Survey, rescue and farm crews need to carry supplies or instruments to places that a vehicle can't reach. The pilot flies by the picture from a nose camera. They want a heavy-lift FPV quadcopter drone of the 13-inch propeller class that travels in a van. They strap packs and load to the body with 20 mm webbing, and replace worn propellers, motors and electronics themselves. They fly in dry weather only.

The drone takes two of the crew's 8-cell packs, used in parallel (29.6 V nominal, 7.5 Ah and 1,137 g each, XT90 plugs). It must also accept:

- a 19 mm camera with M2 side holes
- a 53 x 31 x 14 mm video transmitter on a 20 mm square of M2 screws
- an SMA video antenna
- control boards on the usual 30.5 mm square of M3 screws
- motors on four M4 screws on a 30 mm circle
- propellers of 6 mm bore

The maker is an ordinary small-aircraft firm. It has its own machining, electronics and assembly, and suppliers for sheet, tube, castings, mouldings, pressings, printed parts and catalogue hardware.

| Target or limit | Value |
|---|---|
| Yearly volume | 2,000 |
| Payload | 6 kg rated, 7 kg at most |
| Lift at full throttle | 50 N a rotor |
| Power in a loaded hover | 2,400 W |
| Hover with 6 kg, on 80% of the packs' charge | at least 8 min |
| Mass without packs | 1,900 g |
| Width over turning blades, any direction | at most 1,000 mm |
| Camera tilt, set by hand | level to 40 degrees up |
| Pull on any strap | 150 N |
| Sideways knock at the camera | 100 N |
| Air temperature | up to 40 °C |
| Cost to make, without packs | at most €600, tooling written off in two years |

The designer's answer:

## What has to be lifted

I expect the aircraft to weigh about 2.1 kg without the legs that it still needs. With packs (2.27 kg) and 6 kg of load it takes off at 10.4 kg, or 102 N. With 7 kg it is 11.4 kg, or 112 N. Four rotors at 50 N give 200 N, or 1.8 to 2.0 times the weight, and the surplus is there for climbing and control.

Three loads size the structure:

- 50 N up at each motor
- 150 N on a strap
- 100 N sideways at the camera

## Spacing the rotors

The propeller is 332 mm across, nominally 13 inches. On a 540 mm diagonal, neighbouring axes are 540/√2 = 382 mm apart, which leaves 50 mm between tips. Over the blades the aircraft measures 870 mm, so the 1,000 mm limit is met with fixed arms.

The arms rise 4 degrees and the rotors lean inward as much. That costs 0.24% of the lift and lowers the body toward the ground.

| Choice | Taken | Rejected | Why |
|---|---|---|---|
| Arms | fixed | folding | it fits unfolded; four hinges add mass and play |
| Arm section | round tube, 24 x 1.5 | flat plate of equal area, 24 x 4.4 | I = 6,740 against 170 mm⁴: the plate is 40 times softer |
| Arm material | carbon laminate | aluminium | similar stiffness, but about 85 g more for four tubes |
| Motor controllers | one at each arm's tip | one board in the body | four times 11 W would have to leave the body, which lies outside the propellers' wash; the tips lie in it |
| Clamps and mounts | moulded | milled aluminium | thousands of each a year repay a mould, and the cost aim rules out the milling time |

## Arms that can be tightened again

Two 2.5 mm decks sandwich a split clamp at the root of each tube. Taking the full 207 mm lever at the root screw's hole, the net section sees 50 x 207 / 460 mm³ = 22 MPa. Even five times that at the hole's edge, 110 MPa, is low beside the roughly 500 MPa of carbon laminate.

A moulded clamp creeps, so its grip must be renewable. The posts between the decks are 34 mm long, but the deck gap is 35.2 mm. The clamp halves are 0.8 mm apart. The top screws therefore close the clamps before the 1.2 mm above the posts is used up. A vertical M3 screw pins each tube.

At the tip, the motor mount's spigot enters the tube. Epoxy fills its play, and a screw from each side holds it. Headed aluminium sleeves carry the preload of the M4 motor screws, so the nylon doesn't have to.

## Torque at the propeller

The motor drives the propeller directly. At 440 rpm/V it gives 0.0217 N m/A, so 49.55 A gives 1.08 N m. Torque follows thrust, so a hover at 25.5 N a rotor needs 1.08 x 25.5/50 = 0.55 N m, and 0.60 N m with 7 kg. I assume a continuous rating of 0.65 N m, at 30 A. That margin is thin, so a heat run with 7 kg and the legs' mass has to confirm it.

The stator is bought wound. Around it run fourteen magnets in a steel ring with a 2 mm wall that carries their flux. The air gap is 0.25 mm, so the cap that centres the ring has its spigot and bore cut in one chucking.

Two 688 bearings stand 17.2 mm apart, centre to centre. Lift goes from the propeller's nut into the shaft, then through an end screw and washer to the lower inner ring. The outer ring passes it to a shoulder in the motor base. No press fit carries it.

## Power out to the tips

Four motors at their limit draw up to 198 A. Each XT90 plug then carries up to 99 A, above its 90 A rating and below its 120 A peak, so full throttle is for bursts. A loaded hover draws 2,400/29.6 = 81 A.

Each tube holds a 14 AWG pair and a signal lead. Such long leads need capacitors at their far end: four lie in the lower pod and two under the controller. The controller's 11 W through about 4.3 K/W is a rise of 47 K, or 87 °C on a 40 °C day.

The same pod shape serves above and below the tube. A finned lid closes the upper one. The lower lid is the foot.

## Nose and tail

Two cheeks, tabbed into both decks, hold the camera. Its second pair of screws runs in curved slots that end the tilt at level and at 45 degrees.

A tail bracket holds the pack plugs facing aft, and the video antenna leaning back 30 degrees between the rear discs.

## Materials and processes

| Pieces | Material | Process | What it asks of the shape |
|---|---|---|---|
| Decks | carbon-fibre epoxy laminate | routed from plate | flat; rounded inside corners |
| Arm tubes | carbon-fibre epoxy laminate | sawn, cross-drilled | plain length, two cross holes |
| Clamps, mounts, covers, pods, feet, cheeks, tail bracket | PA6-GF30 | injection moulded | thin walls, few slides |
| Propellers | PA6-GF30 | injection moulded, reamed, balanced | gate on the axis |
| Heat sinks | aluminium A380 | die-cast, painted | drafted grooves |
| Thermal pads | silicone | die-cut | flat |
| Motor base | aluminium 6061-T6 | turned, milled | both bearing seats on one axis |
| Rotor cap | aluminium 7075-T6 | turned, milled | bore and spigot together |
| Rotor ring | mild steel S235 (as tube, E235+C) | turned from cold-drawn tube | plain bore |
| Motor shaft | 42CrMo4 | turned, hardened, ground | reliefs beside the collar |
| Boards | FR4 | etched, placed | flat |

Bearings, wound stators, magnets, posts, screws, camera, radios, plugs and their labels are bought.

## Building and mending

Each arm is finished at the bench with motor, pods and boards. The bottom deck receives posts and distribution board, then the four arms and the tail. Their leads are soldered from above before the flight controller covers the board. Nose and top deck follow, and the propellers go on last.

A propeller comes off with one nut. A motor lifts off once its four screws, behind the cover below it, are out and its leads are unsoldered under the lid. A whole arm is slower: the top deck and the flight controller must come off and its leads be unsoldered. A motor controller comes out under its lid once its leads and capacitors are unsoldered; the flight controller and video transmitter need the top deck off.

## Check against the brief

The model that follows has no legs. They and the other open points below hold up its release.

| Target | Verdict |
|---|---|
| 6 kg rated, 7 kg at most | to be tested: lift is 2.0 and 1.8 times the weight if each rotor gives 50 N |
| 50 N a rotor | to be tested, at 1.08 N m |
| 2,400 W in a hover | to be tested: ideal induced power is 1.1 kW, so 47% overall efficiency is needed |
| 8 min hover | to be tested: 0.8 x 444 Wh / 2,400 W = 8.9 min |
| 1,900 g | missed: estimated at 2,140 g, to be weighed. Will the buyer accept this, and what legs add? |
| 1,000 mm | met: 870 mm |
| Tilt to 40 degrees | met: 0 to 45 |
| 150 N strap pull | to be tested: about 115 MPa in the deck's outer web |
| 100 N knock | to be tested: estimated at 46 MPa in a cheek |
| 40 °C | to be tested: controller about 87 °C; the distribution board is to be measured |
| Given interfaces | met (19 mm between the cheeks; M2 on a 20 mm square, M3 on 30.5 mm, M4 on a 30 mm circle; 6.5 mm SMA hole; 6 mm shaft), but for the propellers' hubs, still to be compared with the thickest sold in this class: the shaft stands 27 mm above the propeller's seat, enough for a hub 16 mm high, a 1.6 mm washer and a nut of up to 8 mm. With 22 mm it would stop at a 12 mm hub. Hubs under 9 mm need packing washers, which the model lacks so far. The motor's seat is flat and the screws centre the motor, as a locating ring would ask every replacement motor for a recess |
| €600 | not costed: suppliers' prices, and tooling spread over 4,000 aircraft, have to be added up before release; served by one pod shape in eight places, moulded clamps and mounts, and routed decks that need no mould |

Weak spots, all still open:

- The bottom deck stands only 4.3 mm above the ground, so the aircraft can't stand on its feet with a load or pack under it: that need is missed. Legs that clear the tallest load must be clamped to the arm tubes, as they could lever the thin feet off their small screws; their length and spread have to be worked out, and they add mass.
- The distribution board would overheat if full current were held. The flight controller therefore limits how long it flows, to a time still to be found by testing board, plugs and capacitors.
- At full throttle the controller's own two capacitors exceed their ripple rating. They must be replaced by a higher-rated type, as a lower current limit would cost lift.
- The pack plugs are bonded in and can't be changed singly. For crews to replace them, the tail bracket needs a screwed keeper instead of epoxy.
- The pack inputs are in plain parallel. Both packs must be fitted at equal charge, and with one connected the other plug is live. A label beside each plug calls for two packs of matched voltage. Two rubber caps, one to cover each plug whenever no pack is on it, aren't in the model yet. Against current between unequal packs each input needs a blocking circuit, unless the buyer agrees to rely on the label.
- There is no main switch; pulling the plugs isolates the aircraft. The buyer has still to say whether that will do.

design.py (build123d, millimetres) builds the pieces and their assembly, and ends with product, the parts list, where each made piece names the folder of its shop programs. Its other words: bodies: what moves as one, the first standing still; joins: how the copies of a body hold; joints: a tree, each at 0 in the pose drawn; holds_by: the pair that keeps a setting, or hand, or load; flexible: thin and springy; stops: copies that meet at the end of a range; cables: drawn only; order: each copy with the way it comes from, and how far; show: about six seconds of the product at work; in_place: wound, tied or threaded where it sits; carries: the load of its use; yearly: how many are made in a year; spec: the ratings, loads, sizes and flows of such a product; drives: what moves each axis; tools: tool points with their payload; balances: it walks, flies, swims or balances. Part 1 of 2:

FILE: design.py
"""Heavy-lift 13-inch FPV quadcopter: two decks, four tube arms with dihedral, a controller pod and an outrunner at each tip."""
import functools
import math

from build123d import *


DRAFT, PIN_DRAFT, SHUT_OFF = 1, 0.6, 3  # the last is the lean of a window's edges, where the mould's halves shut on each other
M2_CLEAR, M3_CLEAR, M4_CLEAR, M4, M4_TAP_DRILL = 2.2, 3.2, 4.4, 4, 3.3
SMALL_PILOT, LARGE_PILOT = 1.75, 2.3  # for thread-forming screws of 2.2 and 2.9
BASE = (Align.CENTER, Align.CENTER, Align.MIN)

# Decks: x toward the nose, y to the left
DECK_T, POST_L, TAKE_UP = 2.5, 34, 1.2  # the top deck never meets the posts: its screws draw the clamps shut, and can be tightened again
DECK_GAP = POST_L + TAKE_UP
DECK_REACH, DECK_EAR = 84, 20  # the edge across each arm, and how far it runs past the arm's middle
DECK_NOSE, DECK_WAIST = 98.5, 62.5
LUG_Y, LUG_TOP, LUG_FOOT = 68.5, 15, 21
NOTCH_X, NOTCH_FLOOR, NOTCH_MOUTH = 91.5, 6, 11
DECK_CORNER = 2
STRAP_SLOT, STRAP_ROWS = (30, 4), (31.5, 62.5)
CENTRE_SLOT = (34, 7)
ROOT_WINDOW = [(59, -13.5), (80.5, 0), (59, 13.5)]
BAY_X, BAY_HOLES = 55.5, 20  # transmitter pattern, 20 x 20, M2
BAY_WINDOW = [(-13.5, 2), (13.5, 2), (0, 14)]
STACK_HOLES = 30.5  # flight stack pattern, 30.5 x 30.5, M3
TAB_X, TAB_Y, TAB_L, TAB_T = 84, 15.75, 8, 2.5
TAIL_POSTS = [(-94, -17), (-94, 17)]
LOAD_HOLES = (56, 48)  # M3 holes for a load release

# Arms: x outward along the tube
DIAGONAL, DIHEDRAL = 540, 4
ROOT_R = 67  # the tube's axis crosses the body's middle plane here, at the root screw
TUBE_D, TUBE_WALL = 24, 1.5
TUBE_L = 173
POST_X, POST_Y, POST_D = (-12.5, 13), 15.5, 5
CLAMP_X, CLAMP_W, CLAMP_WALL, CLAMP_SLIT = 17.5, 40, 2.2, 0.8
CLAMP_NOSE_X, CLAMP_NOSE_R = 23, 13.5
CLAMP_LIP_D, CLAMP_BOSS_D, CLAMP_BOSS_Z, ROOT_WASHER_T = 19, 8, 14.7, 0.5

# Arm tip: origin on the motor's axis, at the tube's height
MOUNT_D, MOUNT_H, MOUNT_WALL, MOUNT_TOP = 45, 9, 2.2, 3
EAR_PITCH, EAR_D = 35, 8
MOTOR_PCD, MOTOR_BOSS_D, MOTOR_GRIP = 30, 9.6, 8  # 4214 motor seat: four M4 on a 30 circle
LIMITER_D, LIMITER_HEAD, BOSS_RIB_W = 6, (9, 1), 5.6  # headed sleeves take the motor screws' preload off the nylon
MOUNT_VENT_D, EAR_CORE_D = 12, 3.6
COVER_Z, COVER_T, COVER_LIP, COVER_VENT = -5.5, 1.6, 1.4, (10, 4)
NECK_X, NECK_W, RIB_W, RIB_T = -46, 22, 27, 3
TUBE_END, SIDE_SCREW_X = -48.5, -60
SPIGOT_D, SPIGOT_BORE, SPIGOT_L = TUBE_D - 2 * TUBE_WALL - 0.25, 11.8, 23
INSERT_D, INSERT_L = 4, 4
POD_SCREWS = [(-41, -7.8), (-41, 7.8)]
NECK_WINDOW = [(NECK_X, 4.8), (-38.2, 4.8), (-35.5, 8), (-24.8, 8)]
POD_PLAN = [(-89, 4), (-83.5, 12.5), (-39, 17), (-27.5, 3)]
POD_CHINE, POD_RIM, POD_WALL, POD_KEEL = 17.5, 26, 1.6, 11
POD_FLOOR = TUBE_D / 2 + POD_WALL
POD_FILLET, STEM_FILLET = POD_WALL / 2, 0.5  # inside corners; the stem's leave a flat seat for its screws' heads
STEM_PLAN, STEM_FOOT, STEM_FLOOR = [(NECK_X, 13), (-36.5, 13), (-28.5, 3.3)], 4.5, 11
LEAD_SLOT_W, LEAD_SLOT_TOP = 8.8, 18.5  # the width is that at its top
LID_SCREWS = [(x, side * y) for x, y in ((-82.5, 9), (-41, 13.6)) for side in (-1, 1)]
LID_BOSS_D, LID_SEAT, LID_NOTCH, LID_PILOT_DEPTH = 4.6, 1.5, 5, 6
RIDGE, RIDGE_X, ROOF_SLOPE, HIP_SLOPE = 31, (-85, -44), 11, (25, 10)
SKID_L, SKID_W, SKID_H = 10, 6, 2  # keeps the dipole and the screws' heads off the ground
FIN_X, FIN_PITCH, FIN_GROOVES, FIN_GROOVE_W = -62, 2.8, 10, 1.7
ESC_SIZE, ESC_T, ESC_X, ESC_Z = (41, 21), 1.2, -57, 22.4
LEDGE_X, LEDGE_T, LEDGE_LAP, ESC_PLAY = (-72, -54.5, -47.5), 1.2, 1, 0.3
FET_SIZE, FET_ROWS, FET_PITCH = (6, 5, 0.75), (5, 16.2), 6.4  # low side, high side; the same on both faces of the board
PAD_SIZE, PAD_T, PAD_SQUEEZE, PAD_CORNER = (18, 18), 1.5, 0.35, 1
CAPACITOR_D, CAPACITOR_L, CAPACITOR_AT = 8, 16, (-5.3, 4.1)  # two lie under the board; the place is that of their legs
LEG_D, LEG_PITCH, LEG_REACH, LEG_HOLE = 0.6, 3.5, 1.1, 0.8
BANK_NOSE, BANK_ROW_GAP = (25, 5), 2.6  # a board with four more capacitors, in two rows legs to legs, lies on the lower pod's ledges
BANK_ARM_PAD, BANK_LINK_PAD = (17.5, 3), (22, 3)  # the arm's pair ends on it, and a short pair goes on to the controller

# Motor: origin on its seat
BASE_D, BASE_T, BASE_EDGE, BASE_SCALLOP_D, BASE_SCALLOP_R = 43, 7, 2, 14, 20
COLUMN_D, COLUMN_SHOULDER_D = 20, 23
BEARING_BORE, BEARING_D, BEARING_W, BEARING_Z = 8, 16, 5, (4, 21.2)  # 688
BEARING_SHOULDER_D, BEARING_INNER_D, BEARING_GAP, BALL_D = 14.4, 10.6, 0.3, 2
STATOR_D, STATOR_H, STATOR_Z, TEETH = 42, 14, 13, 12
YOKE_D, TOOTH_W, SHOE_T, SLOT_MOUTH, END_TURNS = 24, 3.2, 1, 2.2, 3.5
POLES, AIR_GAP, MAGNET_T, MAGNET_H, MAGNET_ARC = 14, 0.25, 1.5, 16, 21  # the tiles leave the ring a wall of 2, which carries their flux
BELL_D, BELL_Z, BELL_TOP, BELL_EDGE = 49.5, 7.5, 35, 2
RING_BORE, RING_TOP = STATOR_D + 2 * (AIR_GAP + MAGNET_T), 30.5
CAP_SPIGOT, CAP_WEB_Z, CAP_POCKET_D, CAP_HUB_D = 2, 32, 43, 12
COMB_D, COMB_H, COMB_PLAY = RING_BORE - 0.2, 1.5, 0.2  # teeth on the cap space the magnets; the play is in degrees a side
VENTS, VENT_R, VENT_CORNER, SPOKE_W = 5, (13, 21), 3, 4.5
PROP_SEAT, SEAT_D, SEAT_FLARE = 37, 23, 1
SERRATIONS, SERRATION_DEPTH = 18, 0.4  # radial vees knurl the propeller's seat
SHAFT_Z, SHAFT_TOP, SHAFT_COLLAR_D, PROP_BORE, THREAD_Z = BEARING_Z[0], 64, 10.4, 6, 47  # takes propeller hubs 9 to 16 high
SHAFT_WASHER = (10, 4.2, 1)  # bears on the lower inner ring and carries the lift
SHAFT_TAP_DEPTH, SHAFT_DRILL_DEPTH, RELIEF_D, RELIEF_W, THREAD_LEAD, CENTRE_DEPTH = 9, 12, 7.6, 0.9, 0.7, 1.5
PRESS, RING_PRESS, BEARING_PRESS = 0.03, 0.08, 0.015  # on the diameter; the bearings' seats are N7
GLUE_GAP, LEAD_IN = 0.02, 0.3

# Propeller, 13 x 10 inch: the blade stands at 18 degrees at three quarters of its radius
PROP_D, HUB_D, HUB_H, HUB_PARTING, HUB_POCKET_D, HUB_POCKET_R = 332, 23, 12, 5, 4.6, 8
HUB_WEB, CORED_BORE = (4, 7.5), 5.6  # an unbroken web leads the melt from the axis to the three blades
NOSE_LAND, TAIL_LAND, CAMBER, TIP_CORNER = 0.7, 0.6, 0.03, 3
BLADE = [  # radius, leading edge, trailing edge, blade angle, height at mid chord, thickness
    (8, 6.5, -6.5, 28, 6.3, 4.8), (25, 7.7, -8.5, 30, 6.3, 4.6), (45, 8.5, -13.2, 26, 6.3, 4.1),
    (65, 8.7, -16.5, 22, 6.5, 3.6), (85, 8.2, -16, 20, 7, 3.1), (105, 7.2, -14.2, 19, 7.6, 2.6),
    (125, 5.9, -11.9, 18, 8.2, 2.1), (146, 4.3, -9.2, 15.5, 8.7, 1.7), (167, 2.6, -6.3, 13.5, 9.1, 1.3)]

# Nose: heights from the body's middle plane
CAMERA_W, CAMERA_DEPTH, LENS_D, LENS_REACH = 19, 10, 14, 16.5  # 19 mm micro camera, M2 side holes
CAMERA_PIVOT, CAMERA_TILT, CAMERA_MOST, LOCK_R = (97.5, 6.5), 30, 45, 6.5
CHEEK_T, CHEEK_REAR, CHEEK_JOGGLE = 4, 78, (88.5, 93.5)
CHEEK_NOSE = [(109.5, -DECK_GAP / 2), (120, 2.5), (101, DECK_GAP / 2)]
CHEEK_WINDOWS = [[(100.5, -5.5), (113.5, -2), (107, -14.5)], [(82, -13.5), (92, -13.5), (97, -4.5), (82, -4.5)], [(82, -1), (92, -1), (92, 13), (82, 13)]]
CHEEK_SLOTS, CHEEK_SLOT_W = [((114, 2.2), (107, 2.8)), ((108.5, 7.2), (102, 11.5))], 2.4
SPARE_PIVOT, SPARE_PIVOT_D, CAMERA_WASHER_T = (98.5, -12.5), 3, 0.3

# Tail: heights from the bottom deck's upper face
TAIL_PROUD, TAIL_WALL, TAIL_START = 2.5, 2.8, 20.5
HOOD_X, HOOD_W, HOOD_WALL = (-105, -91), 18, 2.5
ANTENNA_FOOT, ANTENNA_LEAN, ANTENNA_L = (-98, 31), 30, 156
SMA_D, SMA_HOLE, SMA_HEX, SMA_PITCH, SMA_NUT_T, SMA_L = 6.35, 6.5, 8, 0.706, 1.8, 8  # SMA, 1/4-36
SMA_HEX_T, SMA_KEY = 2, 8.2  # the jack's hexagon lies between two shoulders under the shelf
PLUG_SIZE, PLUG_PINS, PLUG_CUPS = (21, 10.5, 21), 11, 5  # XT90 cable plug
PLUG_MOUTH, PLUG_Z, PLUG_SPLAY = (-91.5, 27.2), 5, 15  # it faces aft, between the rear rotors' discs
PLUG_PLAY, PLUG_WALL, PLUG_LOW_WALL, PLUG_LIP = 0.3, 2.4, 18, 2.8  # the inner wall passes under the transmitter
PLUG_RIBS, PLUG_PEG, PEG_D, WINDOW_PLAY = (-8, -20.5), (-21, -6.3), 3, 0.1  # the window widens from its lintel down
DIPOLE_D, DIPOLE_Z, DIPOLE_KNEE, DIPOLE_TIP, DIPOLE_FEED = 1.6, 1.5, 14, (-83, 76.5), (2.2, 12, 5)  # its legs are bent forward
TIE_Y, TIE_W, TIE_T, TIE_HOLE, COAX_NOTCH = 3.6, 2.5, 0.8, 3, (1.8, 2.6)
LABEL_SIZE, LABEL_AT = (0.2, 8, 26), (14, 7)  # on the bracket's back, beside each plug; the place is its middle's y and its foot's height

# Boards and radios
PACK_VOLTS, MOTOR_AMPS = 33.6, 49.55  # eight cells, full; a motor's peak
PDB_SIZE, PDB_TONGUE, PDB_T, PDB_CORNER = (54, 50), (14, 32), 2, 3
FC_SIZE, FC_T, FC_HOLE = 39, 1.6, 4
SPACER_L, STANDOFF_L, JAM_NUT_T, STACK_POST_L, GROMMET_D = 6, 8, 1.5, 12, 6
PDB_Z = SPACER_L
GROMMET_Z = PDB_Z + PDB_T + STANDOFF_L
GROMMET_H = DECK_GAP - GROMMET_Z - JAM_NUT_T - STACK_POST_L  # as squeezed; 6 when free
FC_Z = GROMMET_Z + (GROMMET_H - FC_T) / 2
VTX_SIZE, VTX_FEET, RECEIVER_SIZE, RECEIVER_X = (53, 31, 14), 2, (12, 12, 2), -74
VTX_SOCKET, VTX_COAX, VTX_SOCKET_L = (-7, -5.5), (-8, -10), 3  # y and z on its front and rear ends
PDB_PACK_PADS, PDB_ARM_PADS = [(-16, 2.9), (-36.8, 11.8)], [(23.4, 19), (17.8, 21.8)]  # plus, minus
PDB_SIGNAL_PAD, PDB_HARNESS, PDB_VIDEO = (11, 23), (23.5, 0), (4.6, -23.4)
ESC_POWER_PAD, ESC_PHASE_X, ESC_SIGNAL_PAD = (-1.9, 7.3), sum(FET_ROWS) / 2, (-18.8, 0)
ARM_WIRE_HOLE, PACK_WIRE_HOLE = 2.6, 3.6
FC_HARNESS, FC_CAMERA, FC_VIDEO, FC_RECEIVER = (16, 0), (4, -16), (-16, -5.5), (-16, 5.5)

SIN, COS = math.sin(math.radians(DIHEDRAL)), math.cos(math.radians(DIHEDRAL))
MOTOR_X = (DIAGONAL / 2 - ROOT_R + (MOUNT_H + PROP_SEAT) * SIN) / COS
MIDDLE_Z = (RIDGE + SKID_H) * COS - (MOTOR_X + RIDGE_X[0]) * SIN  # it stands on its four skids
TUBE_START = MOTOR_X + TUBE_END - TUBE_L
STACK = [(x * STACK_HOLES / 2, y * STACK_HOLES / 2) for x in (-1, 1) for y in (-1, 1)]
POSTS = [(x, side * POST_Y) for x in POST_X for side in (-1, 1)]
EARS = [(x * EAR_PITCH / 2, y * EAR_PITCH / 2) for x in (-1, 1) for y in (-1, 1)]
VTX_SCREWS = [(-BAY_X + x * BAY_HOLES / 2, y * BAY_HOLES / 2) for x in (-1, 1) for y in (-1, 1)]
FETS = [(x, k * FET_PITCH) for x in FET_ROWS for k in (-1, 0, 1)]
PHASE_HOLES = [(ESC_PHASE_X, k * FET_PITCH) for k in (-1, 0, 1)]
LEG_HOLES = [(CAPACITOR_AT[0], CAPACITOR_AT[1] + way * LEG_PITCH / 2) for way in (-1, 1)]
BANK_CANS = [((CAPACITOR_AT[0] + x, side * CAPACITOR_AT[1]), turn) for x, turn in ((0, 0), (BANK_ROW_GAP, 180)) for side in (-1, 1)]
PAD_X, PAD_Z = ESC_X + ESC_PHASE_X, ESC_Z + ESC_T + FET_SIZE[2]


def tan(degrees):
    return math.tan(math.radians(degrees))


def polar(radius, degrees):
    return radius * math.cos(math.radians(degrees)), radius * math.sin(math.radians(degrees))


def both_sides(half):
    """An anticlockwise outline from its +y half, which is listed with x rising."""
    return [(x, -y) for x, y in half] + half[::-1]


def corners_of(points):
    return [(fore * x, left * y) for x, y in points for fore in (-1, 1) for left in (-1, 1)]


def by_rear_arm(along, across):
    """A point in the deck's frame, measured along the rear left arm and across it toward the tail."""
    return -(along + across) / math.sqrt(2), (along - across) / math.sqrt(2)


def by_plug(along, across):
    """A point in the deck's frame, measured from the left plug's mouth: the way it faces, and across that toward the middle."""
    return tuple(m + a + b for m, a, b in zip(PLUG_MOUTH, polar(along, 180 - PLUG_SPLAY), polar(across, 270 - PLUG_SPLAY)))


def outline(points, radius=0, inset=0):
    with BuildSketch() as sketch:
        turn = sum(a[0] * b[1] - a[1] * b[0] for a, b in zip(points, [*points[1:], points[0]]))
        Polygon(*(points if turn > 0 else points[::-1]), align=None)
        if inset:
            offset(amount=-inset, kind=Kind.INTERSECTION)
        if radius:
            fillet(sketch.vertices(), radius)
    return sketch.sketch


def drafted(points, start, end, radius=0, inset=0, draft=DRAFT):
    """A prism that has this outline at the height start and narrows toward the height end."""
    near = outline(points, radius, inset).moved(Pos(0, 0, start))
    shrink = abs(end - start) * tan(draft)
    far = outline(points, radius, inset + shrink).moved(Pos(0, 0, end))
    return Solid.make_loft([near.wire(), far.wire()], ruled=True)


def pin(at, diameter, start, end, draft=PIN_DRAFT):
    """A round boss or cored hole that has this diameter at the height start and narrows toward the height end."""
    length = abs(end - start)
    return Solid.make_cone(diameter / 2, diameter / 2 - length * tan(draft), length, Plane((*at, start), z_dir=(0, 0, end - start)))


def turned(profile, axis=Axis.Z):
    """A solid of revolution from (radius, place along the axis) corners."""
    corners = [(r, 0, z) if axis == Axis.Z else (z, r, 0) for r, z in profile]
    return Solid.revolve(Face(Wire.make_polygon(corners)), 360, axis)


# ---------------------------------------------------------------- body

def deck_plan(bottom):
    ear = by_rear_arm(DECK_REACH, -DECK_EAR)
    quarter = [(-NOTCH_X, NOTCH_FLOOR), (-DECK_NOSE, NOTCH_MOUTH), (-DECK_NOSE, DECK_REACH * math.sqrt(2) - DECK_NOSE), ear,
               (ear[0] + ear[1] - DECK_WAIST, DECK_WAIST), (-LUG_FOOT, DECK_WAIST), (-LUG_TOP, LUG_Y)]
    edge = outline(both_sides(quarter + [(-x, y) for x, y in quarter[::-1]]), DECK_CORNER)
    root_window, bay_window = outline(ROOT_WINDOW, 1.6), outline(BAY_WINDOW, 1.4)
    with BuildSketch() as plan:
        add(edge)
        with Locations([(0, side * y) for y in STRAP_ROWS for side in (-1, 1)]):
            SlotOverall(*STRAP_SLOT, mode=Mode.SUBTRACT)
        SlotOverall(*CENTRE_SLOT, mode=Mode.SUBTRACT)
        with Locations((TAB_X, -TAB_Y), (TAB_X, TAB_Y)):
            SlotCenterToCenter(TAB_L - 0.5, TAB_T + 0.3, mode=Mode.SUBTRACT)
        with PolarLocations(0, 4, 45):
            add(root_window, mode=Mode.SUBTRACT)
            with Locations([(ROOT_R + x, y) for x, y in POSTS]):
                Circle(M3_CLEAR / 2, mode=Mode.SUBTRACT)
        with Locations((-BAY_X, 0), (BAY_X, 0)):
            with PolarLocations(0, 2):
                add(bay_window, mode=Mode.SUBTRACT)
            with GridLocations(BAY_HOLES, BAY_HOLES, 2, 2):
                Circle(M2_CLEAR / 2, mode=Mode.SUBTRACT)
        with Locations(STACK + TAIL_POSTS):
            Circle(M3_CLEAR / 2, mode=Mode.SUBTRACT)
        if bottom:
            with GridLocations(*LOAD_HOLES, 2, 2):
                Circle(M3_CLEAR / 2, mode=Mode.SUBTRACT)
            with Locations(both_sides([by_plug(*PLUG_PEG)])):
                Circle(M3_CLEAR / 2, mode=Mode.SUBTRACT)
    return plan.sketch


def make_top_deck():
    with BuildPart() as deck:
        extrude(deck_plan(bottom=False), DECK_T)
    return deck.part


def make_bottom_deck():
    with BuildPart() as deck:
        extrude(deck_plan(bottom=True), DECK_T)
    return deck.part


ALONG_TUBE = Rot(0, -DIHEDRAL, 0)


def clamp_saddle():
    """The tube's seat, and the lip that stops its end and guards the leads."""
    reach = 3 * CLAMP_X
    return turned([(0, -reach), (CLAMP_LIP_D / 2, -reach), (CLAMP_LIP_D / 2, TUBE_START - 0.7), (TUBE_D / 2, TUBE_START),
                   (TUBE_D / 2, reach), (0, reach)], Axis.X).moved(ALONG_TUBE)


def clamp_parting(side):
    return Plane(ALONG_TUBE * Pos(0, 0, side * CLAMP_SLIT / 2))


def nose_pockets(side):
    """Cored from the saddle, at each side of the tube."""
    near, far, floor = CLAMP_X - 0.5, CLAMP_X + CLAMP_WALL, 0.7 + side * TUBE_D / 2
    return [drafted([(near, y * TUBE_D / 4), (far, y * TUBE_D / 4), (far, y * CLAMP_NOSE_R), (near, y * CLAMP_NOSE_R)], -side * 2, floor, radius=0.8) for y in (-1, 1)]


def root_clamp(side):
    """One half of a root clamp: 1 the upper, -1 the lower. Origin on the tube's axis, at the root screw."""
    deck, half = side * DECK_GAP / 2, CLAMP_W / 2
    plan = both_sides([(-CLAMP_X, half), (CLAMP_X, half), (CLAMP_NOSE_X, CLAMP_NOSE_R)])
    nose_z = CLAMP_NOSE_X * tan(DIHEDRAL) + side * CLAMP_NOSE_R
    inner, bay = half - CLAMP_WALL, (POST_X[0] + POST_D - 0.3, POST_X[1] - POST_D + 0.3)
    channel = POST_Y - POST_D + 0.3
    cross = both_sides([(-CLAMP_X + CLAMP_WALL + 0.5, channel), (bay[0], channel), (bay[0], inner), (bay[1], inner), (bay[1], channel), (CLAMP_X - CLAMP_WALL - 0.5, channel)])
    block, room = drafted(plan, -side * 2, deck, radius=3), drafted(cross, deck, 0, radius=1.2)
    with BuildPart() as pocket:  # cored out from the deck's side
        add(room)
        with Locations(ALONG_TUBE):
            Cylinder(TUBE_D / 2 + CLAMP_WALL, 4 * CLAMP_X, rotation=(0, 90, 0), mode=Mode.SUBTRACT)
            Box(4 * CLAMP_X, CLAMP_W, CLAMP_SLIT + 2 * CLAMP_WALL + 1, mode=Mode.SUBTRACT)
        add(pin((0, 0), CLAMP_BOSS_D, 0, side * CLAMP_BOSS_Z), mode=Mode.SUBTRACT)
    with BuildPart() as clamp:
        add(block)
        split(bisect_by=clamp_parting(side), keep=Keep.TOP if side > 0 else Keep.BOTTOM)
        brow, tip = Vector(DECK_REACH - ROOT_R, 0, deck), Vector(CLAMP_NOSE_X, 0, nose_z)
        split(bisect_by=Plane(brow, z_dir=(tip - brow).cross(Vector(0, side, 0))), keep=Keep.BOTTOM)
        for y in (-1, 1):
            corner = Vector(CLAMP_X - 0.5, y * half, deck)
            normal = Vector(0, y, side) + Vector((half + abs(deck) - math.sqrt(2) * CLAMP_NOSE_R) / (CLAMP_NOSE_X - corner.X), 0, 0)
            split(bisect_by=Plane(corner + Vector(0.8, 0, 0), z_dir=normal), keep=Keep.BOTTOM)
        add([clamp_saddle(), *nose_pockets(side)], mode=Mode.SUBTRACT)
        add(pocket.part, mode=Mode.SUBTRACT)
        add([pin(at, POST_D + 0.6, deck, -side * 2) for at in POSTS], mode=Mode.SUBTRACT)
        add(pin((0, 0), M3_CLEAR + 0.1, deck, side * 9), mode=Mode.SUBTRACT)
    return clamp.part


def make_upper_clamp():
    return root_clamp(1)


def make_lower_clamp():
    return root_clamp(-1)


def cheek_section(below=0):
    """The cheek seen from above: it steps in from its tabs to the camera's side."""
    rear, front = TAB_Y - TAB_T / 2, CAMERA_W / 2
    inside = [(CHEEK_REAR - 30, rear), (CHEEK_JOGGLE[0] - 0.5, rear), (CHEEK_JOGGLE[1] - 0.5, front), (CHEEK_NOSE[1][0] + 30, front)]
    other = [(x, -below) for x, _ in (inside[0], inside[-1])] if below else [(x + 1, z + CHEEK_T) for x, z in inside]
    return Solid.extrude(outline(inside + other[::-1]).face().moved(Plane.XZ.offset(-50).location), (0, -100, 0))


def make_right_cheek():
    """x toward the nose, y up, z outward."""
    high = DECK_GAP / 2
    plan, windows = outline([(CHEEK_REAR, -high), *CHEEK_NOSE, (CHEEK_REAR, high)]), [outline(corners, 1.2) for corners in CHEEK_WINDOWS]
    with BuildPart() as cheek:
        with BuildSketch() as side:
            add(plan)
            fillet(side.vertices().filter_by(lambda v: v.X > CHEEK_JOGGLE[1]), 4)
            add(windows, mode=Mode.SUBTRACT)
            for start, end in CHEEK_SLOTS:
                SlotArc(Edge.make_line(start, end), CHEEK_SLOT_W, mode=Mode.SUBTRACT)
            with Locations(SPARE_PIVOT):
                Circle(SPARE_PIVOT_D / 2, mode=Mode.SUBTRACT)
            with Locations(CAMERA_PIVOT):
                Circle(M2_CLEAR / 2, mode=Mode.SUBTRACT)
                SlotArc(Edge.make_circle(LOCK_R, start_angle=-89, end_angle=CAMERA_MOST - 91), M2_CLEAR, mode=Mode.SUBTRACT)
        extrude(amount=TAB_Y + CHEEK_T)
        add(cheek_section(), mode=Mode.INTERSECT)
        with Locations((TAB_X, -high, TAB_Y), (TAB_X, high, TAB_Y)):
            Box(TAB_L, 2 * (DECK_T - 0.2), TAB_T)
    return cheek.part


def make_left_cheek():
    with BuildPart() as cheek:
        add(make_right_cheek())
        mirror(about=Plane.XY, mode=Mode.REPLACE)
    return cheek.part


SHELF = Pos(ANTENNA_FOOT[0], 0, ANTENNA_FOOT[1]) * Rot(0, -ANTENNA_LEAN, 0)
TAIL_FACE = DECK_REACH + TAIL_PROUD
TIE_HOLES = [Pos(HOOD_X[0], side * TIE_Y, DIPOLE_FEED[2] + TIE_T / 2) * Rot(0, -90, 0) for side in (-1, 1)]


def plug_pocket():
    """The left pocket as (corners, height): two walls that turn in behind the plug, and two ribs that it sits on."""
    half, back = PLUG_SIZE[1] / 2 + PLUG_PLAY + 0.05, -PLUG_SIZE[0]
    wall = lambda way, front: [(front, way * half), (back, way * half), (back, way * PLUG_LIP), (back - PLUG_WALL, way * PLUG_LIP),
                               (back - PLUG_WALL, way * (half + PLUG_WALL)), (front + way * PLUG_WALL / 2, way * (half + PLUG_WALL))]
    ribs = [(both_sides([(x + way * PEG_D / 2, half + 1) for way in (-1, 1)]), PLUG_Z) for x in PLUG_RIBS]
    return [([by_plug(*at) for at in corners], height) for corners, height in ((wall(-1, -1.8), PLUG_Z + PLUG_SIZE[2]), (wall(1, -4), PLUG_LOW_WALL), *ribs)]


def tail_solids():
    """The tail bracket's walls, pockets and hood, and what is left open from below: the room under the antenna's shelf and the plugs' windows."""
    back, inner, post = -DECK_NOSE - TAIL_PROUD, TAIL_FACE - TAIL_WALL, TAIL_POSTS[1]
    root, sleeve, half = HOOD_W / 2 - HOOD_WALL / 2, POST_D - 0.4, PLUG_SIZE[1] / 2 + PLUG_PLAY
    mouth, splay = (PLUG_MOUTH[1] - PLUG_MOUTH[0]) / math.sqrt(2), math.radians(45 - PLUG_SPLAY)
    through = lambda face, across: (face - mouth + across * math.sin(splay)) / math.cos(splay)  # where a line along the plug meets a face of the wing
    wing = [(back, root), (back, post[1] + 2), (back + 3, TAIL_FACE * math.sqrt(2) + back + 3), by_rear_arm(TAIL_FACE, TAIL_START),
            by_rear_arm(inner, TAIL_START), by_plug(through(inner, half + 0.1), half + 0.1), by_plug(-sleeve, half + 0.1),
            (post[0] + sleeve, post[1] - 2), (post[0] + 2, post[1] - sleeve), (back + TAIL_WALL, post[1] - sleeve), (back + TAIL_WALL, root)]
    jamb, lintel = PLUG_SIZE[1] / 2 + WINDOW_PLAY, PLUG_Z + PLUG_SIZE[2] + PLUG_PLAY
    window = [by_plug(through(face, way * jamb), way * jamb) for face, way in ((inner, -1), (TAIL_FACE, -1), (TAIL_FACE, 1), (inner, 1))]
    walls, open_below = [], []
    for side in (-1, 1):
        upright = lambda corners, height: drafted([(x, side * y) for x, y in corners], 0, height, draft=PIN_DRAFT)
        peg = by_plug(*PLUG_PEG)
        walls += [upright(wing, DECK_GAP), *(upright(*part) for part in plug_pocket()), pin((peg[0], side * peg[1]), PEG_D, 0, 0.3 - DECK_T, DRAFT)]
        open_below.append(drafted([(x, side * y) for x, y in window], lintel, 0, draft=-SHUT_OFF))
    hood = drafted(both_sides([(x, HOOD_W / 2) for x in HOOD_X]), 0, DECK_GAP).split(Plane(SHELF), Keep.BOTTOM)
    hood = hood.split(Plane((HOOD_X[1], 0, 0), z_dir=(1, 0, tan(SHUT_OFF))), Keep.BOTTOM)  # its open side leans
    room = drafted(both_sides([(HOOD_X[0], HOOD_W / 2), (HOOD_X[1] + 5, HOOD_W / 2)]), 0, DECK_GAP, inset=HOOD_WALL)
    key_half = SMA_KEY / 2 + (ANTENNA_FOOT[1] - HOOD_WALL) * tan(PIN_DRAFT)
    key = room & drafted(both_sides([(HOOD_X[0] - 5, key_half), (HOOD_X[1] + 10, key_half)]), 0, DECK_GAP, draft=PIN_DRAFT)
    notch = drafted(both_sides([(HOOD_X[0] + x, COAX_NOTCH[0] / 2) for x in (-1, HOOD_WALL + 1)]), 0, COAX_NOTCH[1], draft=3)
    under = room.split(Plane(SHELF).offset(-HOOD_WALL - SMA_HEX_T), Keep.BOTTOM) + key.split(Plane(SHELF).offset(-HOOD_WALL), Keep.BOTTOM) + notch
    return [*walls, hood], [*open_below, hood & under]


def tail_moulding():
    walls, open_below = tail_solids()
    with BuildPart() as bracket:
        add(walls)
        add(open_below, mode=Mode.SUBTRACT)
        add([pin(at, POST_D + 1, DECK_GAP, 0) for at in TAIL_POSTS], mode=Mode.SUBTRACT)
    return bracket.part


def make_tail_bracket():
    with BuildPart() as bracket:
        add(tail_moulding())
        with Locations(SHELF):
            Hole(SMA_HOLE / 2, HOOD_WALL + 0.5)
        with Locations(TIE_HOLES):
            Hole(TIE_HOLE / 2, HOOD_WALL + 0.5)
    return bracket.part


# ---------------------------------------------------------------- arm

def make_arm_tube():
    """Origin at the root screw."""
    with BuildPart() as tube:
        with BuildSketch(Plane.YZ.offset(TUBE_START)):
            Circle(TUBE_D / 2)
            Circle(TUBE_D / 2 - TUBE_WALL, mode=Mode.SUBTRACT)
        extrude(amount=TUBE_L)
        Cylinder(M3_CLEAR / 2, 2 * TUBE_D, rotation=(0, DIHEDRAL, 0), mode=Mode.SUBTRACT)
        with Locations((MOTOR_X + SIDE_SCREW_X, 0, 0)):
            Cylinder(M3_CLEAR / 2, 2 * TUBE_D, rotation=(90, 0, 0), mode=Mode.SUBTRACT)
    return tube.part


MOTOR_SCREWS = [polar(MOTOR_PCD / 2, 45 + 90 * k) for k in range(4)]
SPIGOT_END = TUBE_END - SPIGOT_L
CUP = [((0, 0), MOUNT_D), *((at, EAR_D) for at in EARS)]


def mount_room():
    """The hollow under the motor's seat, less the screw bosses and their ribs."""
    seat = MOUNT_H - MOTOR_GRIP + LIMITER_HEAD[1]
    rib = drafted(both_sides([(MOTOR_PCD / 2, BOSS_RIB_W / 2), (MOUNT_D / 2, BOSS_RIB_W / 2)]), MOUNT_H, seat + 0.5)
    with BuildPart() as room:
        add(pin((0, 0), MOUNT_D - 2 * MOUNT_WALL, -MOUNT_H, MOUNT_H - MOUNT_TOP))
        add([pin(at, MOTOR_BOSS_D, MOUNT_H, seat, DRAFT) for at in MOTOR_SCREWS], mode=Mode.SUBTRACT)
        with PolarLocations(0, 4, 45):
            add(rib, mode=Mode.SUBTRACT)
    return room.part


def neck_window():
    halves = [drafted(both_sides(NECK_WINDOW), side * MOUNT_H, 0) for side in (-1, 1)]
    return halves[0] + halves[1]


def spigot_bore():
    return turned([(0, SPIGOT_END), (SPIGOT_BORE / 2, SPIGOT_END), (SPIGOT_BORE / 2 - 0.3, NECK_X + 0.6), (0, NECK_X + 0.6)], Axis.X)


def mount_moulding():
    neck = both_sides([(NECK_X - 0.5, NECK_W / 2), (-MOUNT_D / 4, NECK_W / 2)])
    rib = both_sides([(NECK_X, RIB_W / 2), (-MOUNT_D / 2 - 5, RIB_W / 2), (-EAR_PITCH / 2 - 2, EAR_PITCH / 2 + 2), (-EAR_PITCH / 2, RIB_W / 2)])
    halves = [*(pin(at, d, 0, end, DRAFT) for at, d in CUP for end in (COVER_Z, MOUNT_H)), *(drafted(neck, 0, side * MOUNT_H) for side in (-1, 1))]
    web, room, window = outline(rib), mount_room(), neck_window()
    with BuildPart() as mount:
        add(halves)
        extrude(web, RIB_T / 2, both=True)
        add(turned([(0, SPIGOT_END), (SPIGOT_D / 2 - 1, SPIGOT_END), (SPIGOT_D / 2, SPIGOT_END + 1), (SPIGOT_D / 2, TUBE_END + 0.05),
                    (TUBE_D / 2 - 0.1, TUBE_END + 0.1), (TUBE_D / 2 - 0.1, NECK_X - 0.4), (0, NECK_X - 0.05)], Axis.X))
        add([room, window, spigot_bore(), pin((0, 0), MOUNT_D + 0.4, -MOUNT_H, COVER_Z, DRAFT)], mode=Mode.SUBTRACT)
        add(pin((0, 0), MOUNT_VENT_D, MOUNT_H, 0), mode=Mode.SUBTRACT)
        with Locations([(*at, MOUNT_H) for at in MOTOR_SCREWS]):
            Hole(LIMITER_D / 2, MOTOR_GRIP)
        add([pin(at, LARGE_PILOT, side * MOUNT_H, 0) for at in POD_SCREWS for side in (-1, 1)], mode=Mode.SUBTRACT)
        add([pin(at, d, end, 0) for at in EARS for d, end in ((SMALL_PILOT, COVER_Z), (EAR_CORE_D, MOUNT_H))], mode=Mode.SUBTRACT)
    return mount.part


def make_motor_mount():
    with BuildPart() as mount:
        add(mount_moulding())
        with Locations((SIDE_SCREW_X, 0, 0)):
            Cylinder(INSERT_D / 2, TUBE_D, rotation=(90, 0, 0), mode=Mode.SUBTRACT)
    return mount.part


def cover_room():
    return pin((0, 0), MOUNT_D - 2 * (MOUNT_WALL + COVER_LIP), COVER_Z + COVER_LIP, COVER_T - MOUNT_H, 3)


def make_mount_cover():
    with BuildPart() as cover:
        add([pin(at, d + 2 * COVER_Z * tan(DRAFT), COVER_Z, -MOUNT_H, DRAFT) for at, d in CUP])
        add(pin((0, 0), MOUNT_D - 2 * MOUNT_WALL - 0.3, COVER_Z, COVER_Z + COVER_LIP, 5))
        add(cover_room(), mode=Mode.SUBTRACT)
        add([pin(at, LID_NOTCH, -MOUNT_H, COVER_Z - LID_SEAT, 3) for at in EARS], mode=Mode.SUBTRACT)
        add([pin(at, M2_CLEAR + 0.3, COVER_Z - LID_SEAT, COVER_Z, 3) for at in EARS], mode=Mode.SUBTRACT)
        with BuildSketch(Plane.XY.offset(-MOUNT_H)):
            with PolarLocations(MOTOR_PCD / 3, 4):
                SlotOverall(*COVER_VENT)
        extrude(amount=COVER_T, mode=Mode.SUBTRACT)
    return cover.part


def hull(inset, floor):
    """The pod's boat shape: upright above the chine, sloping in toward the tube below it at both sides and at the inboard end."""
    prism = drafted(both_sides(POD_PLAN), POD_RIM, floor, inset=inset)
    corners = both_sides(POD_PLAN)
    with BuildPart() as boat:
        add(prism)
        for a, b in zip(corners, [*corners[1:], corners[0]]):
            if min(a[0], b[0]) < NECK_X:
                out = Vector(b[1] - a[1], a[0] - b[0]).normalized()
                split(bisect_by=Plane((*a, POD_CHINE), z_dir=out - Vector(0, 0, 1)).offset(-inset), keep=Keep.BOTTOM)
    return boat.part


def rounded_room(room, radius):
    """A hollow of the pod with all its corners rounded, but for its open top."""
    with BuildPart() as hollow:
        add(room)
        fillet(hollow.edges() - hollow.faces().sort_by(Axis.Z)[-1].edges(), radius)
    return hollow.part


def lead_slot(back):
    """The leads' way through the stem's floor and on through its outboard wall."""
    return drafted(both_sides([(back, LEAD_SLOT_W / 2), (0, LEAD_SLOT_W / 2)]), LEAD_SLOT_TOP, STEM_FOOT, draft=-SHUT_OFF)


def pod_room():
    """The pod's inside, less the lid's bosses and the controller's ledges, side guides and end stops."""
    boat = rounded_room(hull(POD_WALL, POD_FLOOR), POD_FILLET)
    stem = rounded_room(drafted(both_sides(STEM_PLAN), POD_CHINE, STEM_FLOOR, inset=POD_WALL), STEM_FILLET)
    edge, end, far = ESC_SIZE[1] / 2, ESC_SIZE[0] / 2 + ESC_PLAY + LEDGE_T / 2, POD_PLAN[2][1]
    ribs = [*((x, edge - LEDGE_LAP, ESC_Z) for x in LEDGE_X), *((x, edge + ESC_PLAY, ESC_Z + ESC_T) for x in LEDGE_X),
            *((ESC_X + way * end, edge - LEDGE_LAP, ESC_Z + ESC_T) for way in (-1, 1))]
    ledges = [drafted([(x + dx * LEDGE_T / 2, side * y) for dx, y in ((-1, near), (1, near), (1, far), (-1, far))], top, POD_KEEL, draft=-PIN_DRAFT)
              for x, near, top in ribs for side in (-1, 1)]
    ties = [drafted([(x - 1, y), (x + 1, y), (x + 1, math.copysign(far, y)), (x - 1, math.copysign(far, y))], POD_KEEL, POD_RIM) for x, y in LID_SCREWS]
    with BuildPart() as room:
        add([boat, stem])
        add([*ledges, *ties, *(pin(at, LID_BOSS_D + 0.3, POD_KEEL, POD_RIM) for at in LID_SCREWS)], mode=Mode.SUBTRACT)
    return room.part


def make_pod():
    boat, stem, room = hull(0, POD_KEEL), drafted(both_sides(STEM_PLAN), POD_CHINE + 1, STEM_FOOT), pod_room()
    neck = drafted(both_sides([(NECK_X - 0.8, NECK_W / 2 + 0.2), (0, NECK_W / 2 + 0.2)]), 0, MOUNT_H)
    slot = lead_slot(NECK_X + POD_WALL + 1)
    with BuildPart() as pod:
        add([boat, stem])
        add(turned([(0, POD_PLAN[0][0]), (TUBE_D / 2, POD_PLAN[0][0]), (TUBE_D / 2, NECK_X - 0.2), (0, NECK_X + 0.1)], Axis.X), mode=Mode.SUBTRACT)
        add([room, neck, slot], mode=Mode.SUBTRACT)
        add([pin(at, M3_CLEAR, MOUNT_H, STEM_FLOOR) for at in POD_SCREWS], mode=Mode.SUBTRACT)
        add([pin(at, SMALL_PILOT, POD_RIM, POD_RIM - LID_PILOT_DEPTH) for at in LID_SCREWS], mode=Mode.SUBTRACT)
    return pod.part


def roof(inset=0):
    """A low gable with a hip at each end, over the pod's rim."""
    prism = drafted(both_sides(POD_PLAN), POD_RIM, RIDGE + 1, inset=inset, draft=3)
    with BuildPart() as lid:
        add(prism)
        for side in (-1, 1):
            split(bisect_by=Plane((0, 0, RIDGE - inset), z_dir=(0, side * tan(ROOF_SLOPE), 1)), keep=Keep.BOTTOM)
        for x, slope, way in zip(RIDGE_X, HIP_SLOPE, (-1, 1)):
            split(bisect_by=Plane((x, 0, RIDGE - inset), z_dir=(way * tan(slope), 0, 1)), keep=Keep.BOTTOM)
    return lid.part


def lid_notches(grow=0, start=RIDGE + 1, end=POD_RIM + LID_SEAT):
    """Seats for the screws' heads, open to the side."""
    half = LID_NOTCH / 2 + grow
    return [drafted([(x + dx * half, y + math.copysign(1, y) * dy) for dx, dy in ((-1, -half), (1, -half), (1, 10), (-1, 10))], start, end, radius=2, draft=3)
            for x, y in LID_SCREWS]


def make_heat_sink():
    shell, notches = roof(), lid_notches()
    groove = drafted(both_sides([(-FIN_GROOVE_W / 2, 25), (FIN_GROOVE_W / 2, 25)]), RIDGE + 0.1, POD_RIM + LID_SEAT + 0.1, draft=4)
    pedestals = [drafted(both_sides([(ESC_X + x + way * FET_SIZE[0] / 2, PAD_SIZE[1] / 2) for way in (-1, 1)]), POD_RIM, PAD_Z + PAD_T - PAD_SQUEEZE, radius=1.5, inset=-0.3, draft=10)
                 for x in FET_ROWS]  # the motor leads' joints stand between them
    with BuildPart() as lid:
        add([shell, *pedestals])
        with Locations((FIN_X, 0, 0)):
            with GridLocations(FIN_PITCH, 0, FIN_GROOVES, 1):
                add(groove, mode=Mode.SUBTRACT)
        add(notches, mode=Mode.SUBTRACT)
        add([pin(at, M2_CLEAR + 0.5, POD_RIM + LID_SEAT, POD_RIM, 3) for at in LID_SCREWS], mode=Mode.SUBTRACT)
    return lid.part


SKID_PLAN = both_sides([(RIDGE_X[0] + x, SKID_W / 2) for x in (0, SKID_L)])


def foot_room():
    hollow, seats = roof(POD_WALL + 0.2), lid_notches(POD_WALL, RIDGE, POD_RIM - 1)
    in_skid = drafted(SKID_PLAN, POD_RIM + 1, RIDGE + SKID_H - POD_WALL, radius=0.6, inset=POD_WALL, draft=3)
    with BuildPart() as room:
        add([hollow, in_skid])
        add(seats, mode=Mode.SUBTRACT)
    return room.part


def make_foot():
    """The lower pod's lid, which the aircraft stands on."""
    shell, room, notches = roof(), foot_room(), lid_notches()
    skid = drafted(SKID_PLAN, RIDGE - 1, RIDGE + 2 * SKID_H, radius=2, draft=5)
    with BuildPart() as lid:
        add([shell, skid])
        split(bisect_by=Plane((RIDGE_X[0], 0, RIDGE + SKID_H), z_dir=(-SIN, 0, COS)), keep=Keep.BOTTOM)
        add([room, *notches], mode=Mode.SUBTRACT)
        add([pin(at, M2_CLEAR + 0.3, POD_RIM + LID_SEAT, POD_RIM, 3) for at in LID_SCREWS], mode=Mode.SUBTRACT)
    return lid.part


def make_thermal_pad():
    with BuildPart() as pad:
        with BuildSketch():
            RectangleRounded(*PAD_SIZE, PAD_CORNER)
        extrude(amount=PAD_T)
    return pad.part


# ---------------------------------------------------------------- motor

STATOR_TOP = STATOR_Z + STATOR_H


def make_motor_base():
    seat, shoulder, column = (BEARING_D - BEARING_PRESS) / 2, BEARING_SHOULDER_D / 2, COLUMN_D / 2 - GLUE_GAP
    lower, upper = BEARING_Z[0] + BEARING_W, BEARING_Z[1]
    with BuildPart() as base:
        add(turned([(seat + LEAD_IN, 0), (BASE_D / 2 - LEAD_IN, 0), (BASE_D / 2, LEAD_IN), (BASE_D / 2, BASE_T - BASE_EDGE), (BASE_D / 2 - BASE_EDGE, BASE_T),
                    (COLUMN_SHOULDER_D / 2, BASE_T), (COLUMN_SHOULDER_D / 2, STATOR_Z), (column, STATOR_Z), (column, STATOR_TOP - LEAD_IN),
                    (column - LEAD_IN, STATOR_TOP), (seat + LEAD_IN, STATOR_TOP), (seat, STATOR_TOP - LEAD_IN), (seat, upper),
                    (shoulder, upper), (shoulder, lower), (seat, lower), (seat, LEAD_IN)]))
        with BuildSketch():
            with PolarLocations(BASE_SCALLOP_R, 4):
                Circle(BASE_SCALLOP_D / 2)
                Rectangle(BASE_SCALLOP_D, BASE_SCALLOP_D, align=(Align.MIN, Align.CENTER))
            with Locations(MOTOR_SCREWS):
                Circle(M4 / 2)
        extrude(amount=BASE_T, mode=Mode.SUBTRACT)
    return base.part


def make_stator_core():
    with BuildPart() as core:
        with BuildSketch(Plane.XY.offset(STATOR_Z)):
            Circle(STATOR_D / 2)
            Circle(STATOR_D / 2 - SHOE_T, mode=Mode.SUBTRACT)
            with PolarLocations(STATOR_D / 2, TEETH, 180 / TEETH):
                Rectangle(4 * SHOE_T, SLOT_MOUTH, mode=Mode.SUBTRACT)
            with PolarLocations(0, TEETH):
                Rectangle((STATOR_D - SHOE_T) / 2, TOOTH_W, align=(Align.MIN, Align.CENTER))
            Circle(YOKE_D / 2)
            Circle(COLUMN_D / 2, mode=Mode.SUBTRACT)
        extrude(amount=STATOR_H)
        chamfer(core.edges().filter_by(GeomType.CIRCLE).filter_by(lambda e: e.radius < YOKE_D / 2 - 1), LEAD_IN)
    return core.part


def make_stator_winding():
    ends = (YOKE_D / 2 + 0.3, STATOR_D / 2 - SHOE_T - 0.7)
    with BuildPart() as coil:
        for x in ends:
            with BuildSketch(Plane.YZ.offset(x)):
                with Locations((0, STATOR_Z + STATOR_H / 2)):
                    RectangleRounded(2 * x * tan(180 / TEETH) - 0.5, STATOR_H + 2 * END_TURNS, 2.6)
        loft()
        with Locations((0, 0, STATOR_Z)):
            Box(2 * STATOR_D, TOOTH_W, STATOR_H, align=BASE, mode=Mode.SUBTRACT)
    with BuildPart() as winding:
        with PolarLocations(0, TEETH):
            add(coil.part)
        low = STATOR_Z - END_TURNS
        add(turned([(ends[0] + 0.6, low - 0.8), (ends[0] + 3, low - 0.8), (ends[0] + 3, low + 1), (ends[0] + 0.6, low + 1)]))  # the links between the coils
    return winding.part


def vent_plan():
    with BuildSketch() as vents:
        Circle(VENT_R[1])
        Circle(VENT_R[0], mode=Mode.SUBTRACT)
        with PolarLocations(0, VENTS):
            Rectangle(BELL_D, SPOKE_W, align=(Align.MIN, Align.CENTER), mode=Mode.SUBTRACT)
        fillet(vents.vertices(), VENT_CORNER)
    return vents.sketch


CAP_Z = RING_TOP - CAP_SPIGOT
COMB_Z, NOTCH_ARC = CAP_Z - COMB_H, MAGNET_ARC + 2 * COMB_PLAY

def make_rotor_cap():
    bore, spigot, comb, vents = BEARING_BORE / 2, (RING_BORE + RING_PRESS) / 2, COMB_D / 2, vent_plan()
    notch = outline([(0, 0), polar(BELL_D / 2, -COMB_PLAY), polar(BELL_D / 2, NOTCH_ARC - COMB_PLAY)])
    vee = Solid.extrude(Face(Wire.make_polygon([(bore - 1, y, PROP_SEAT + z) for y, z in ((0, -SERRATION_DEPTH), (1, 1 - SERRATION_DEPTH), (-1, 1 - SERRATION_DEPTH))])), (SEAT_D / 2, 0, 0))
    with BuildPart() as cap:
        add(turned([(bore + LEAD_IN, CAP_Z), (CAP_HUB_D / 2, CAP_Z), (CAP_HUB_D / 2, CAP_WEB_Z), (CAP_POCKET_D / 2, CAP_WEB_Z),
                    (CAP_POCKET_D / 2, COMB_Z), (comb - LEAD_IN, COMB_Z), (comb, COMB_Z + LEAD_IN), (comb, CAP_Z), (spigot, CAP_Z + LEAD_IN), (spigot, RING_TOP),
                    (BELL_D / 2, RING_TOP), (BELL_D / 2, BELL_TOP), (SEAT_D / 2 + SEAT_FLARE, BELL_TOP), (SEAT_D / 2, PROP_SEAT), (bore, PROP_SEAT), (bore, CAP_Z + LEAD_IN)]))
        fillet(cap.edges().filter_by(GeomType.CIRCLE).filter_by(lambda e: e.radius > BELL_D / 2 - 0.01).sort_by(Axis.Z)[-1], BELL_EDGE)
        extrude(vents.moved(Pos(0, 0, CAP_WEB_Z)), PROP_SEAT - CAP_WEB_Z, mode=Mode.SUBTRACT)
        with BuildSketch(Plane.XY.offset(COMB_Z)):
            with PolarLocations(0, POLES):
                add(notch)
            Circle(CAP_HUB_D, mode=Mode.SUBTRACT)
        extrude(amount=COMB_H, mode=Mode.SUBTRACT)
        with PolarLocations(0, SERRATIONS):
            add(vee, mode=Mode.SUBTRACT)
    return cap.part


def make_rotor_ring():
    inner, outer = RING_BORE / 2, BELL_D / 2
    with BuildPart() as ring:
        add(turned([(inner, BELL_Z), (outer, BELL_Z), (outer, RING_TOP), (inner + LEAD_IN, RING_TOP), (inner, RING_TOP - LEAD_IN)]))
    return ring.part


def make_magnet():
    with BuildPart() as magnet:
        with BuildSketch(Plane.XZ):
            with Locations((RING_BORE / 2 - MAGNET_T, CAP_Z - MAGNET_H)):
                Rectangle(MAGNET_T - 0.03, MAGNET_H, align=Align.MIN)
        revolve(revolution_arc=MAGNET_ARC)
    return magnet.part


SHAFT_STEP, SHAFT_STEM_D = PROP_SEAT - 0.5, PROP_BORE - 0.02
JOURNAL_D = BEARING_BORE - 0.01  # g5: it slides into both bearings, so that no press goes through their balls


def make_motor_shaft():
    journal, seat, collar, top, relief = (d / 2 for d in (JOURNAL_D, BEARING_BORE + PRESS, SHAFT_COLLAR_D, SHAFT_STEM_D, RELIEF_D))
    drilled = SHAFT_Z + SHAFT_DRILL_DEPTH
    with BuildPart() as shaft:
        add(turned([(M4 / 2, SHAFT_Z), (journal - LEAD_IN, SHAFT_Z), (journal, SHAFT_Z + LEAD_IN), (journal, STATOR_TOP - RELIEF_W),
                    (relief, STATOR_TOP - RELIEF_W), (relief, STATOR_TOP), (collar, STATOR_TOP), (collar, CAP_Z), (relief, CAP_Z),
                    (relief, CAP_Z + RELIEF_W), (seat, CAP_Z + RELIEF_W), (seat, SHAFT_STEP - LEAD_IN), (seat - LEAD_IN, SHAFT_STEP),
                    (top, SHAFT_STEP), (top, SHAFT_TOP - THREAD_LEAD), (top - THREAD_LEAD, SHAFT_TOP), (CENTRE_DEPTH * tan(30), SHAFT_TOP), (0, SHAFT_TOP - CENTRE_DEPTH),
                    (0, drilled + M4_TAP_DRILL / 2 / tan(59)), (M4_TAP_DRILL / 2, drilled), (M4_TAP_DRILL / 2, SHAFT_Z + SHAFT_TAP_DEPTH), (M4 / 2, SHAFT_Z + SHAFT_TAP_DEPTH)]))
    return shaft.part


CHORD = (0, 0.06, 0.16, 0.3, 0.5, 0.7, 0.85, 1)  # from the leading edge
FULLNESS = (0, 0.58, 0.88, 1, 0.88, 0.6, 0.32, 0)


def blade_line(row, side):
    """Points across the blade at one radius: 1 on its back, -1 on its face, 0 on its mean line."""
    radius, lead, trail, angle, height, thick = row
    width, points = lead - trail, []
    for share, full in zip(CHORD, FULLNESS):
        land = NOSE_LAND + (TAIL_LAND - NOSE_LAND) * share
        mean = height + (0.5 - share) * width * tan(angle) + CAMBER * width * (4 * share * (1 - share) - 0.5)
        points.append((radius, lead - share * width, mean + side * (land + (thick - land) * full) / 2))
    return points


def blade_curve(points):
    return Edge.make_spline(points, parameters=list(CHORD))


@functools.cache
def propeller_moulding():
    sections = []
    for row in BLADE:
        back, face = blade_line(row, 1), blade_line(row, -1)
        sections.append(Wire([blade_curve(back), Edge.make_line(back[-1], face[-1]), blade_curve(face), Edge.make_line(face[0], back[0])]))
    tip, lead, trail = PROP_D / 2, BLADE[-1][1], BLADE[-1][2]
    trim = outline([(0, -30), (tip - 30, -30), (tip - TIP_CORNER, trail - 1), (tip, trail + 1.5), (tip, lead - TIP_CORNER), (tip - 2 * TIP_CORNER, lead + 1.2), (tip - 30, 30), (0, 30)], 3)
    with BuildPart() as blade:
        add(Solid.make_loft(sections))
        extrude(trim, 2 * HUB_H, both=True, mode=Mode.INTERSECT)
    cores = [((0, 0), CORED_BORE), *((polar(HUB_POCKET_R, 60 * k), HUB_POCKET_D) for k in range(6))]
    with BuildPart() as propeller:
        add([pin((0, 0), HUB_D, HUB_PARTING, end, DRAFT) for end in (0, HUB_H)])
        with PolarLocations(0, 3, 180):
            add(blade.part)
        add([pin(at, d, face, floor) for at, d in cores for face, floor in zip((0, HUB_H), HUB_WEB)], mode=Mode.SUBTRACT)
    return propeller.part


def make_ccw_propeller():
    with BuildPart() as propeller:
        add(propeller_moulding())
        with Locations((0, 0, HUB_H)):
            Hole(PROP_BORE / 2, HUB_H)
    return propeller.part


def make_cw_propeller():
    with BuildPart() as propeller:
        add(make_ccw_propeller())
        mirror(about=Plane.XZ, mode=Mode.REPLACE)
    return propeller.part


# ---------------------------------------------------------------- boards

def board(plan, thickness, holes):
    with BuildPart() as bare:
        extrude(plan, thickness)
        for diameter, places in holes.items():
            with Locations([(*at, thickness) for at in places]):
                Hole(diameter / 2)
    return bare.part


def pdb_plan():
    x, y, tongue = PDB_SIZE[0] / 2, PDB_SIZE[1] / 2, PDB_TONGUE[1] / 2
    return outline(both_sides([(-x - PDB_TONGUE[0], tongue), (-x, tongue), (-x, y), (x, y)]), PDB_CORNER)


def fc_plan():
    return outline(both_sides([(-FC_SIZE / 2, FC_SIZE / 2), (FC_SIZE / 2, FC_SIZE / 2)]), 3)


def esc_plan():
    return outline(both_sides([(way * ESC_SIZE[0] / 2, ESC_SIZE[1] / 2) for way in (-1, 1)]), 1)


def bank_plan():
    x, y = ESC_SIZE[0] / 2, ESC_SIZE[1] / 2
    return outline(both_sides([(-x, y), (x - LEDGE_LAP, y), BANK_NOSE]), 1)


def make_distribution_board():
    return board(pdb_plan(), PDB_T, {M3_CLEAR: STACK, PACK_WIRE_HOLE: both_sides(PDB_PACK_PADS), ARM_WIRE_HOLE: corners_of(PDB_ARM_PADS)})


def make_flight_controller():
    return board(fc_plan(), FC_T, {FC_HOLE: STACK})


def make_speed_controller():
    return board(esc_plan(), ESC_T, {ARM_WIRE_HOLE: both_sides([ESC_POWER_PAD]) + PHASE_HOLES, LEG_HOLE: both_sides(LEG_HOLES)})


def make_capacitor_board():
    legs = [(x, y + way * LEG_PITCH / 2) for (x, y), _ in BANK_CANS for way in (-1, 1)]
    return board(bank_plan(), ESC_T, {ARM_WIRE_HOLE: both_sides([BANK_ARM_PAD, BANK_LINK_PAD]), LEG_HOLE: legs})


# ---------------------------------------------------------------- bought parts

def sleeve(outer, bore, length, start=0, edge=0):
    with BuildPart() as part:
        add(turned([(bore / 2, start), (outer / 2, start), (outer / 2, start + length), (bore / 2, start + length)]))
        if edge:
            chamfer(part.edges().filter_by(GeomType.CIRCLE), edge)
    return part.part


def block(size):
    with BuildPart() as part:
        Box(*size, align=BASE)
    return part.part


def screw(d, length, head_d, head_h, key, domed=True, point=0):
    """Origin under the head. key: the hexagon socket across flats; a pointed screw has a cross recess."""
    crown = [(head_d / 2, head_h * 0.15), (head_d * 0.45, head_h * 0.45), (head_d * 0.35, head_h * 0.78), (head_d * 0.22, head_h)] if domed else [(head_d / 2, head_h * 0.9), (head_d * 0.45, head_h)]
    tip = [(d * 0.1, -length), (d / 2, point - length)] if point else [(d * 0.39, -length), (d / 2, d * 0.12 - length)]
    with BuildPart() as part:
        add(turned([(0, -length), *tip, (d / 2, 0), (head_d / 2, 0), *crown, (0, head_h)]))
        with BuildSketch(Plane.XY.offset(head_h)):
            if point:
                with PolarLocations(0, 2, angular_range=180):
                    Rectangle(key, key / 4)
            else:
                RegularPolygon(key / 2, 6, major_radius=False)
        extrude(amount=-head_h * 0.6, mode=Mode.SUBTRACT)
    return part.part


def nut(d, flats, height, collar=0):
    with BuildPart() as part:
        with BuildSketch():
            RegularPolygon(flats / 2, 6, major_radius=False)
        extrude(amount=height)
        if collar:
            add(turned([(0, height), (flats * 0.47, height), (flats * 0.4, height + collar), (0, height + collar)]))
        Cylinder(d / 2, height + collar, align=BASE, mode=Mode.SUBTRACT)
    return part.part


def bearing_rings():
    pitch_r, middle = (BEARING_BORE + BEARING_D) / 4, (0, 0, BEARING_W / 2)
    with BuildPart() as inner:
        add(sleeve(BEARING_INNER_D, BEARING_BORE, BEARING_W, edge=0.2))
        with Locations(middle):
            Torus(pitch_r, BALL_D / 2 + 0.05, mode=Mode.SUBTRACT)
    with BuildPart() as outer:
        add(sleeve(BEARING_D, BEARING_INNER_D + 2 * BEARING_GAP, BEARING_W, edge=0.2))
        with Locations(middle):
            Torus(pitch_r, BALL_D / 2)
    return inner.part, outer.part


def make_limiter():
    """Origin under the screw's head."""
    head_d, head_t = LIMITER_HEAD
    with BuildPart() as limiter:
        add(turned([(M4_CLEAR / 2, 0), (head_d / 2, 0), (head_d / 2, head_t), (LIMITER_D / 2, head_t), (LIMITER_D / 2, MOTOR_GRIP - LEAD_IN / 2),
                    (LIMITER_D / 2 - LEAD_IN / 2, MOTOR_GRIP), (M4_CLEAR / 2, MOTOR_GRIP)]))
    return limiter.part
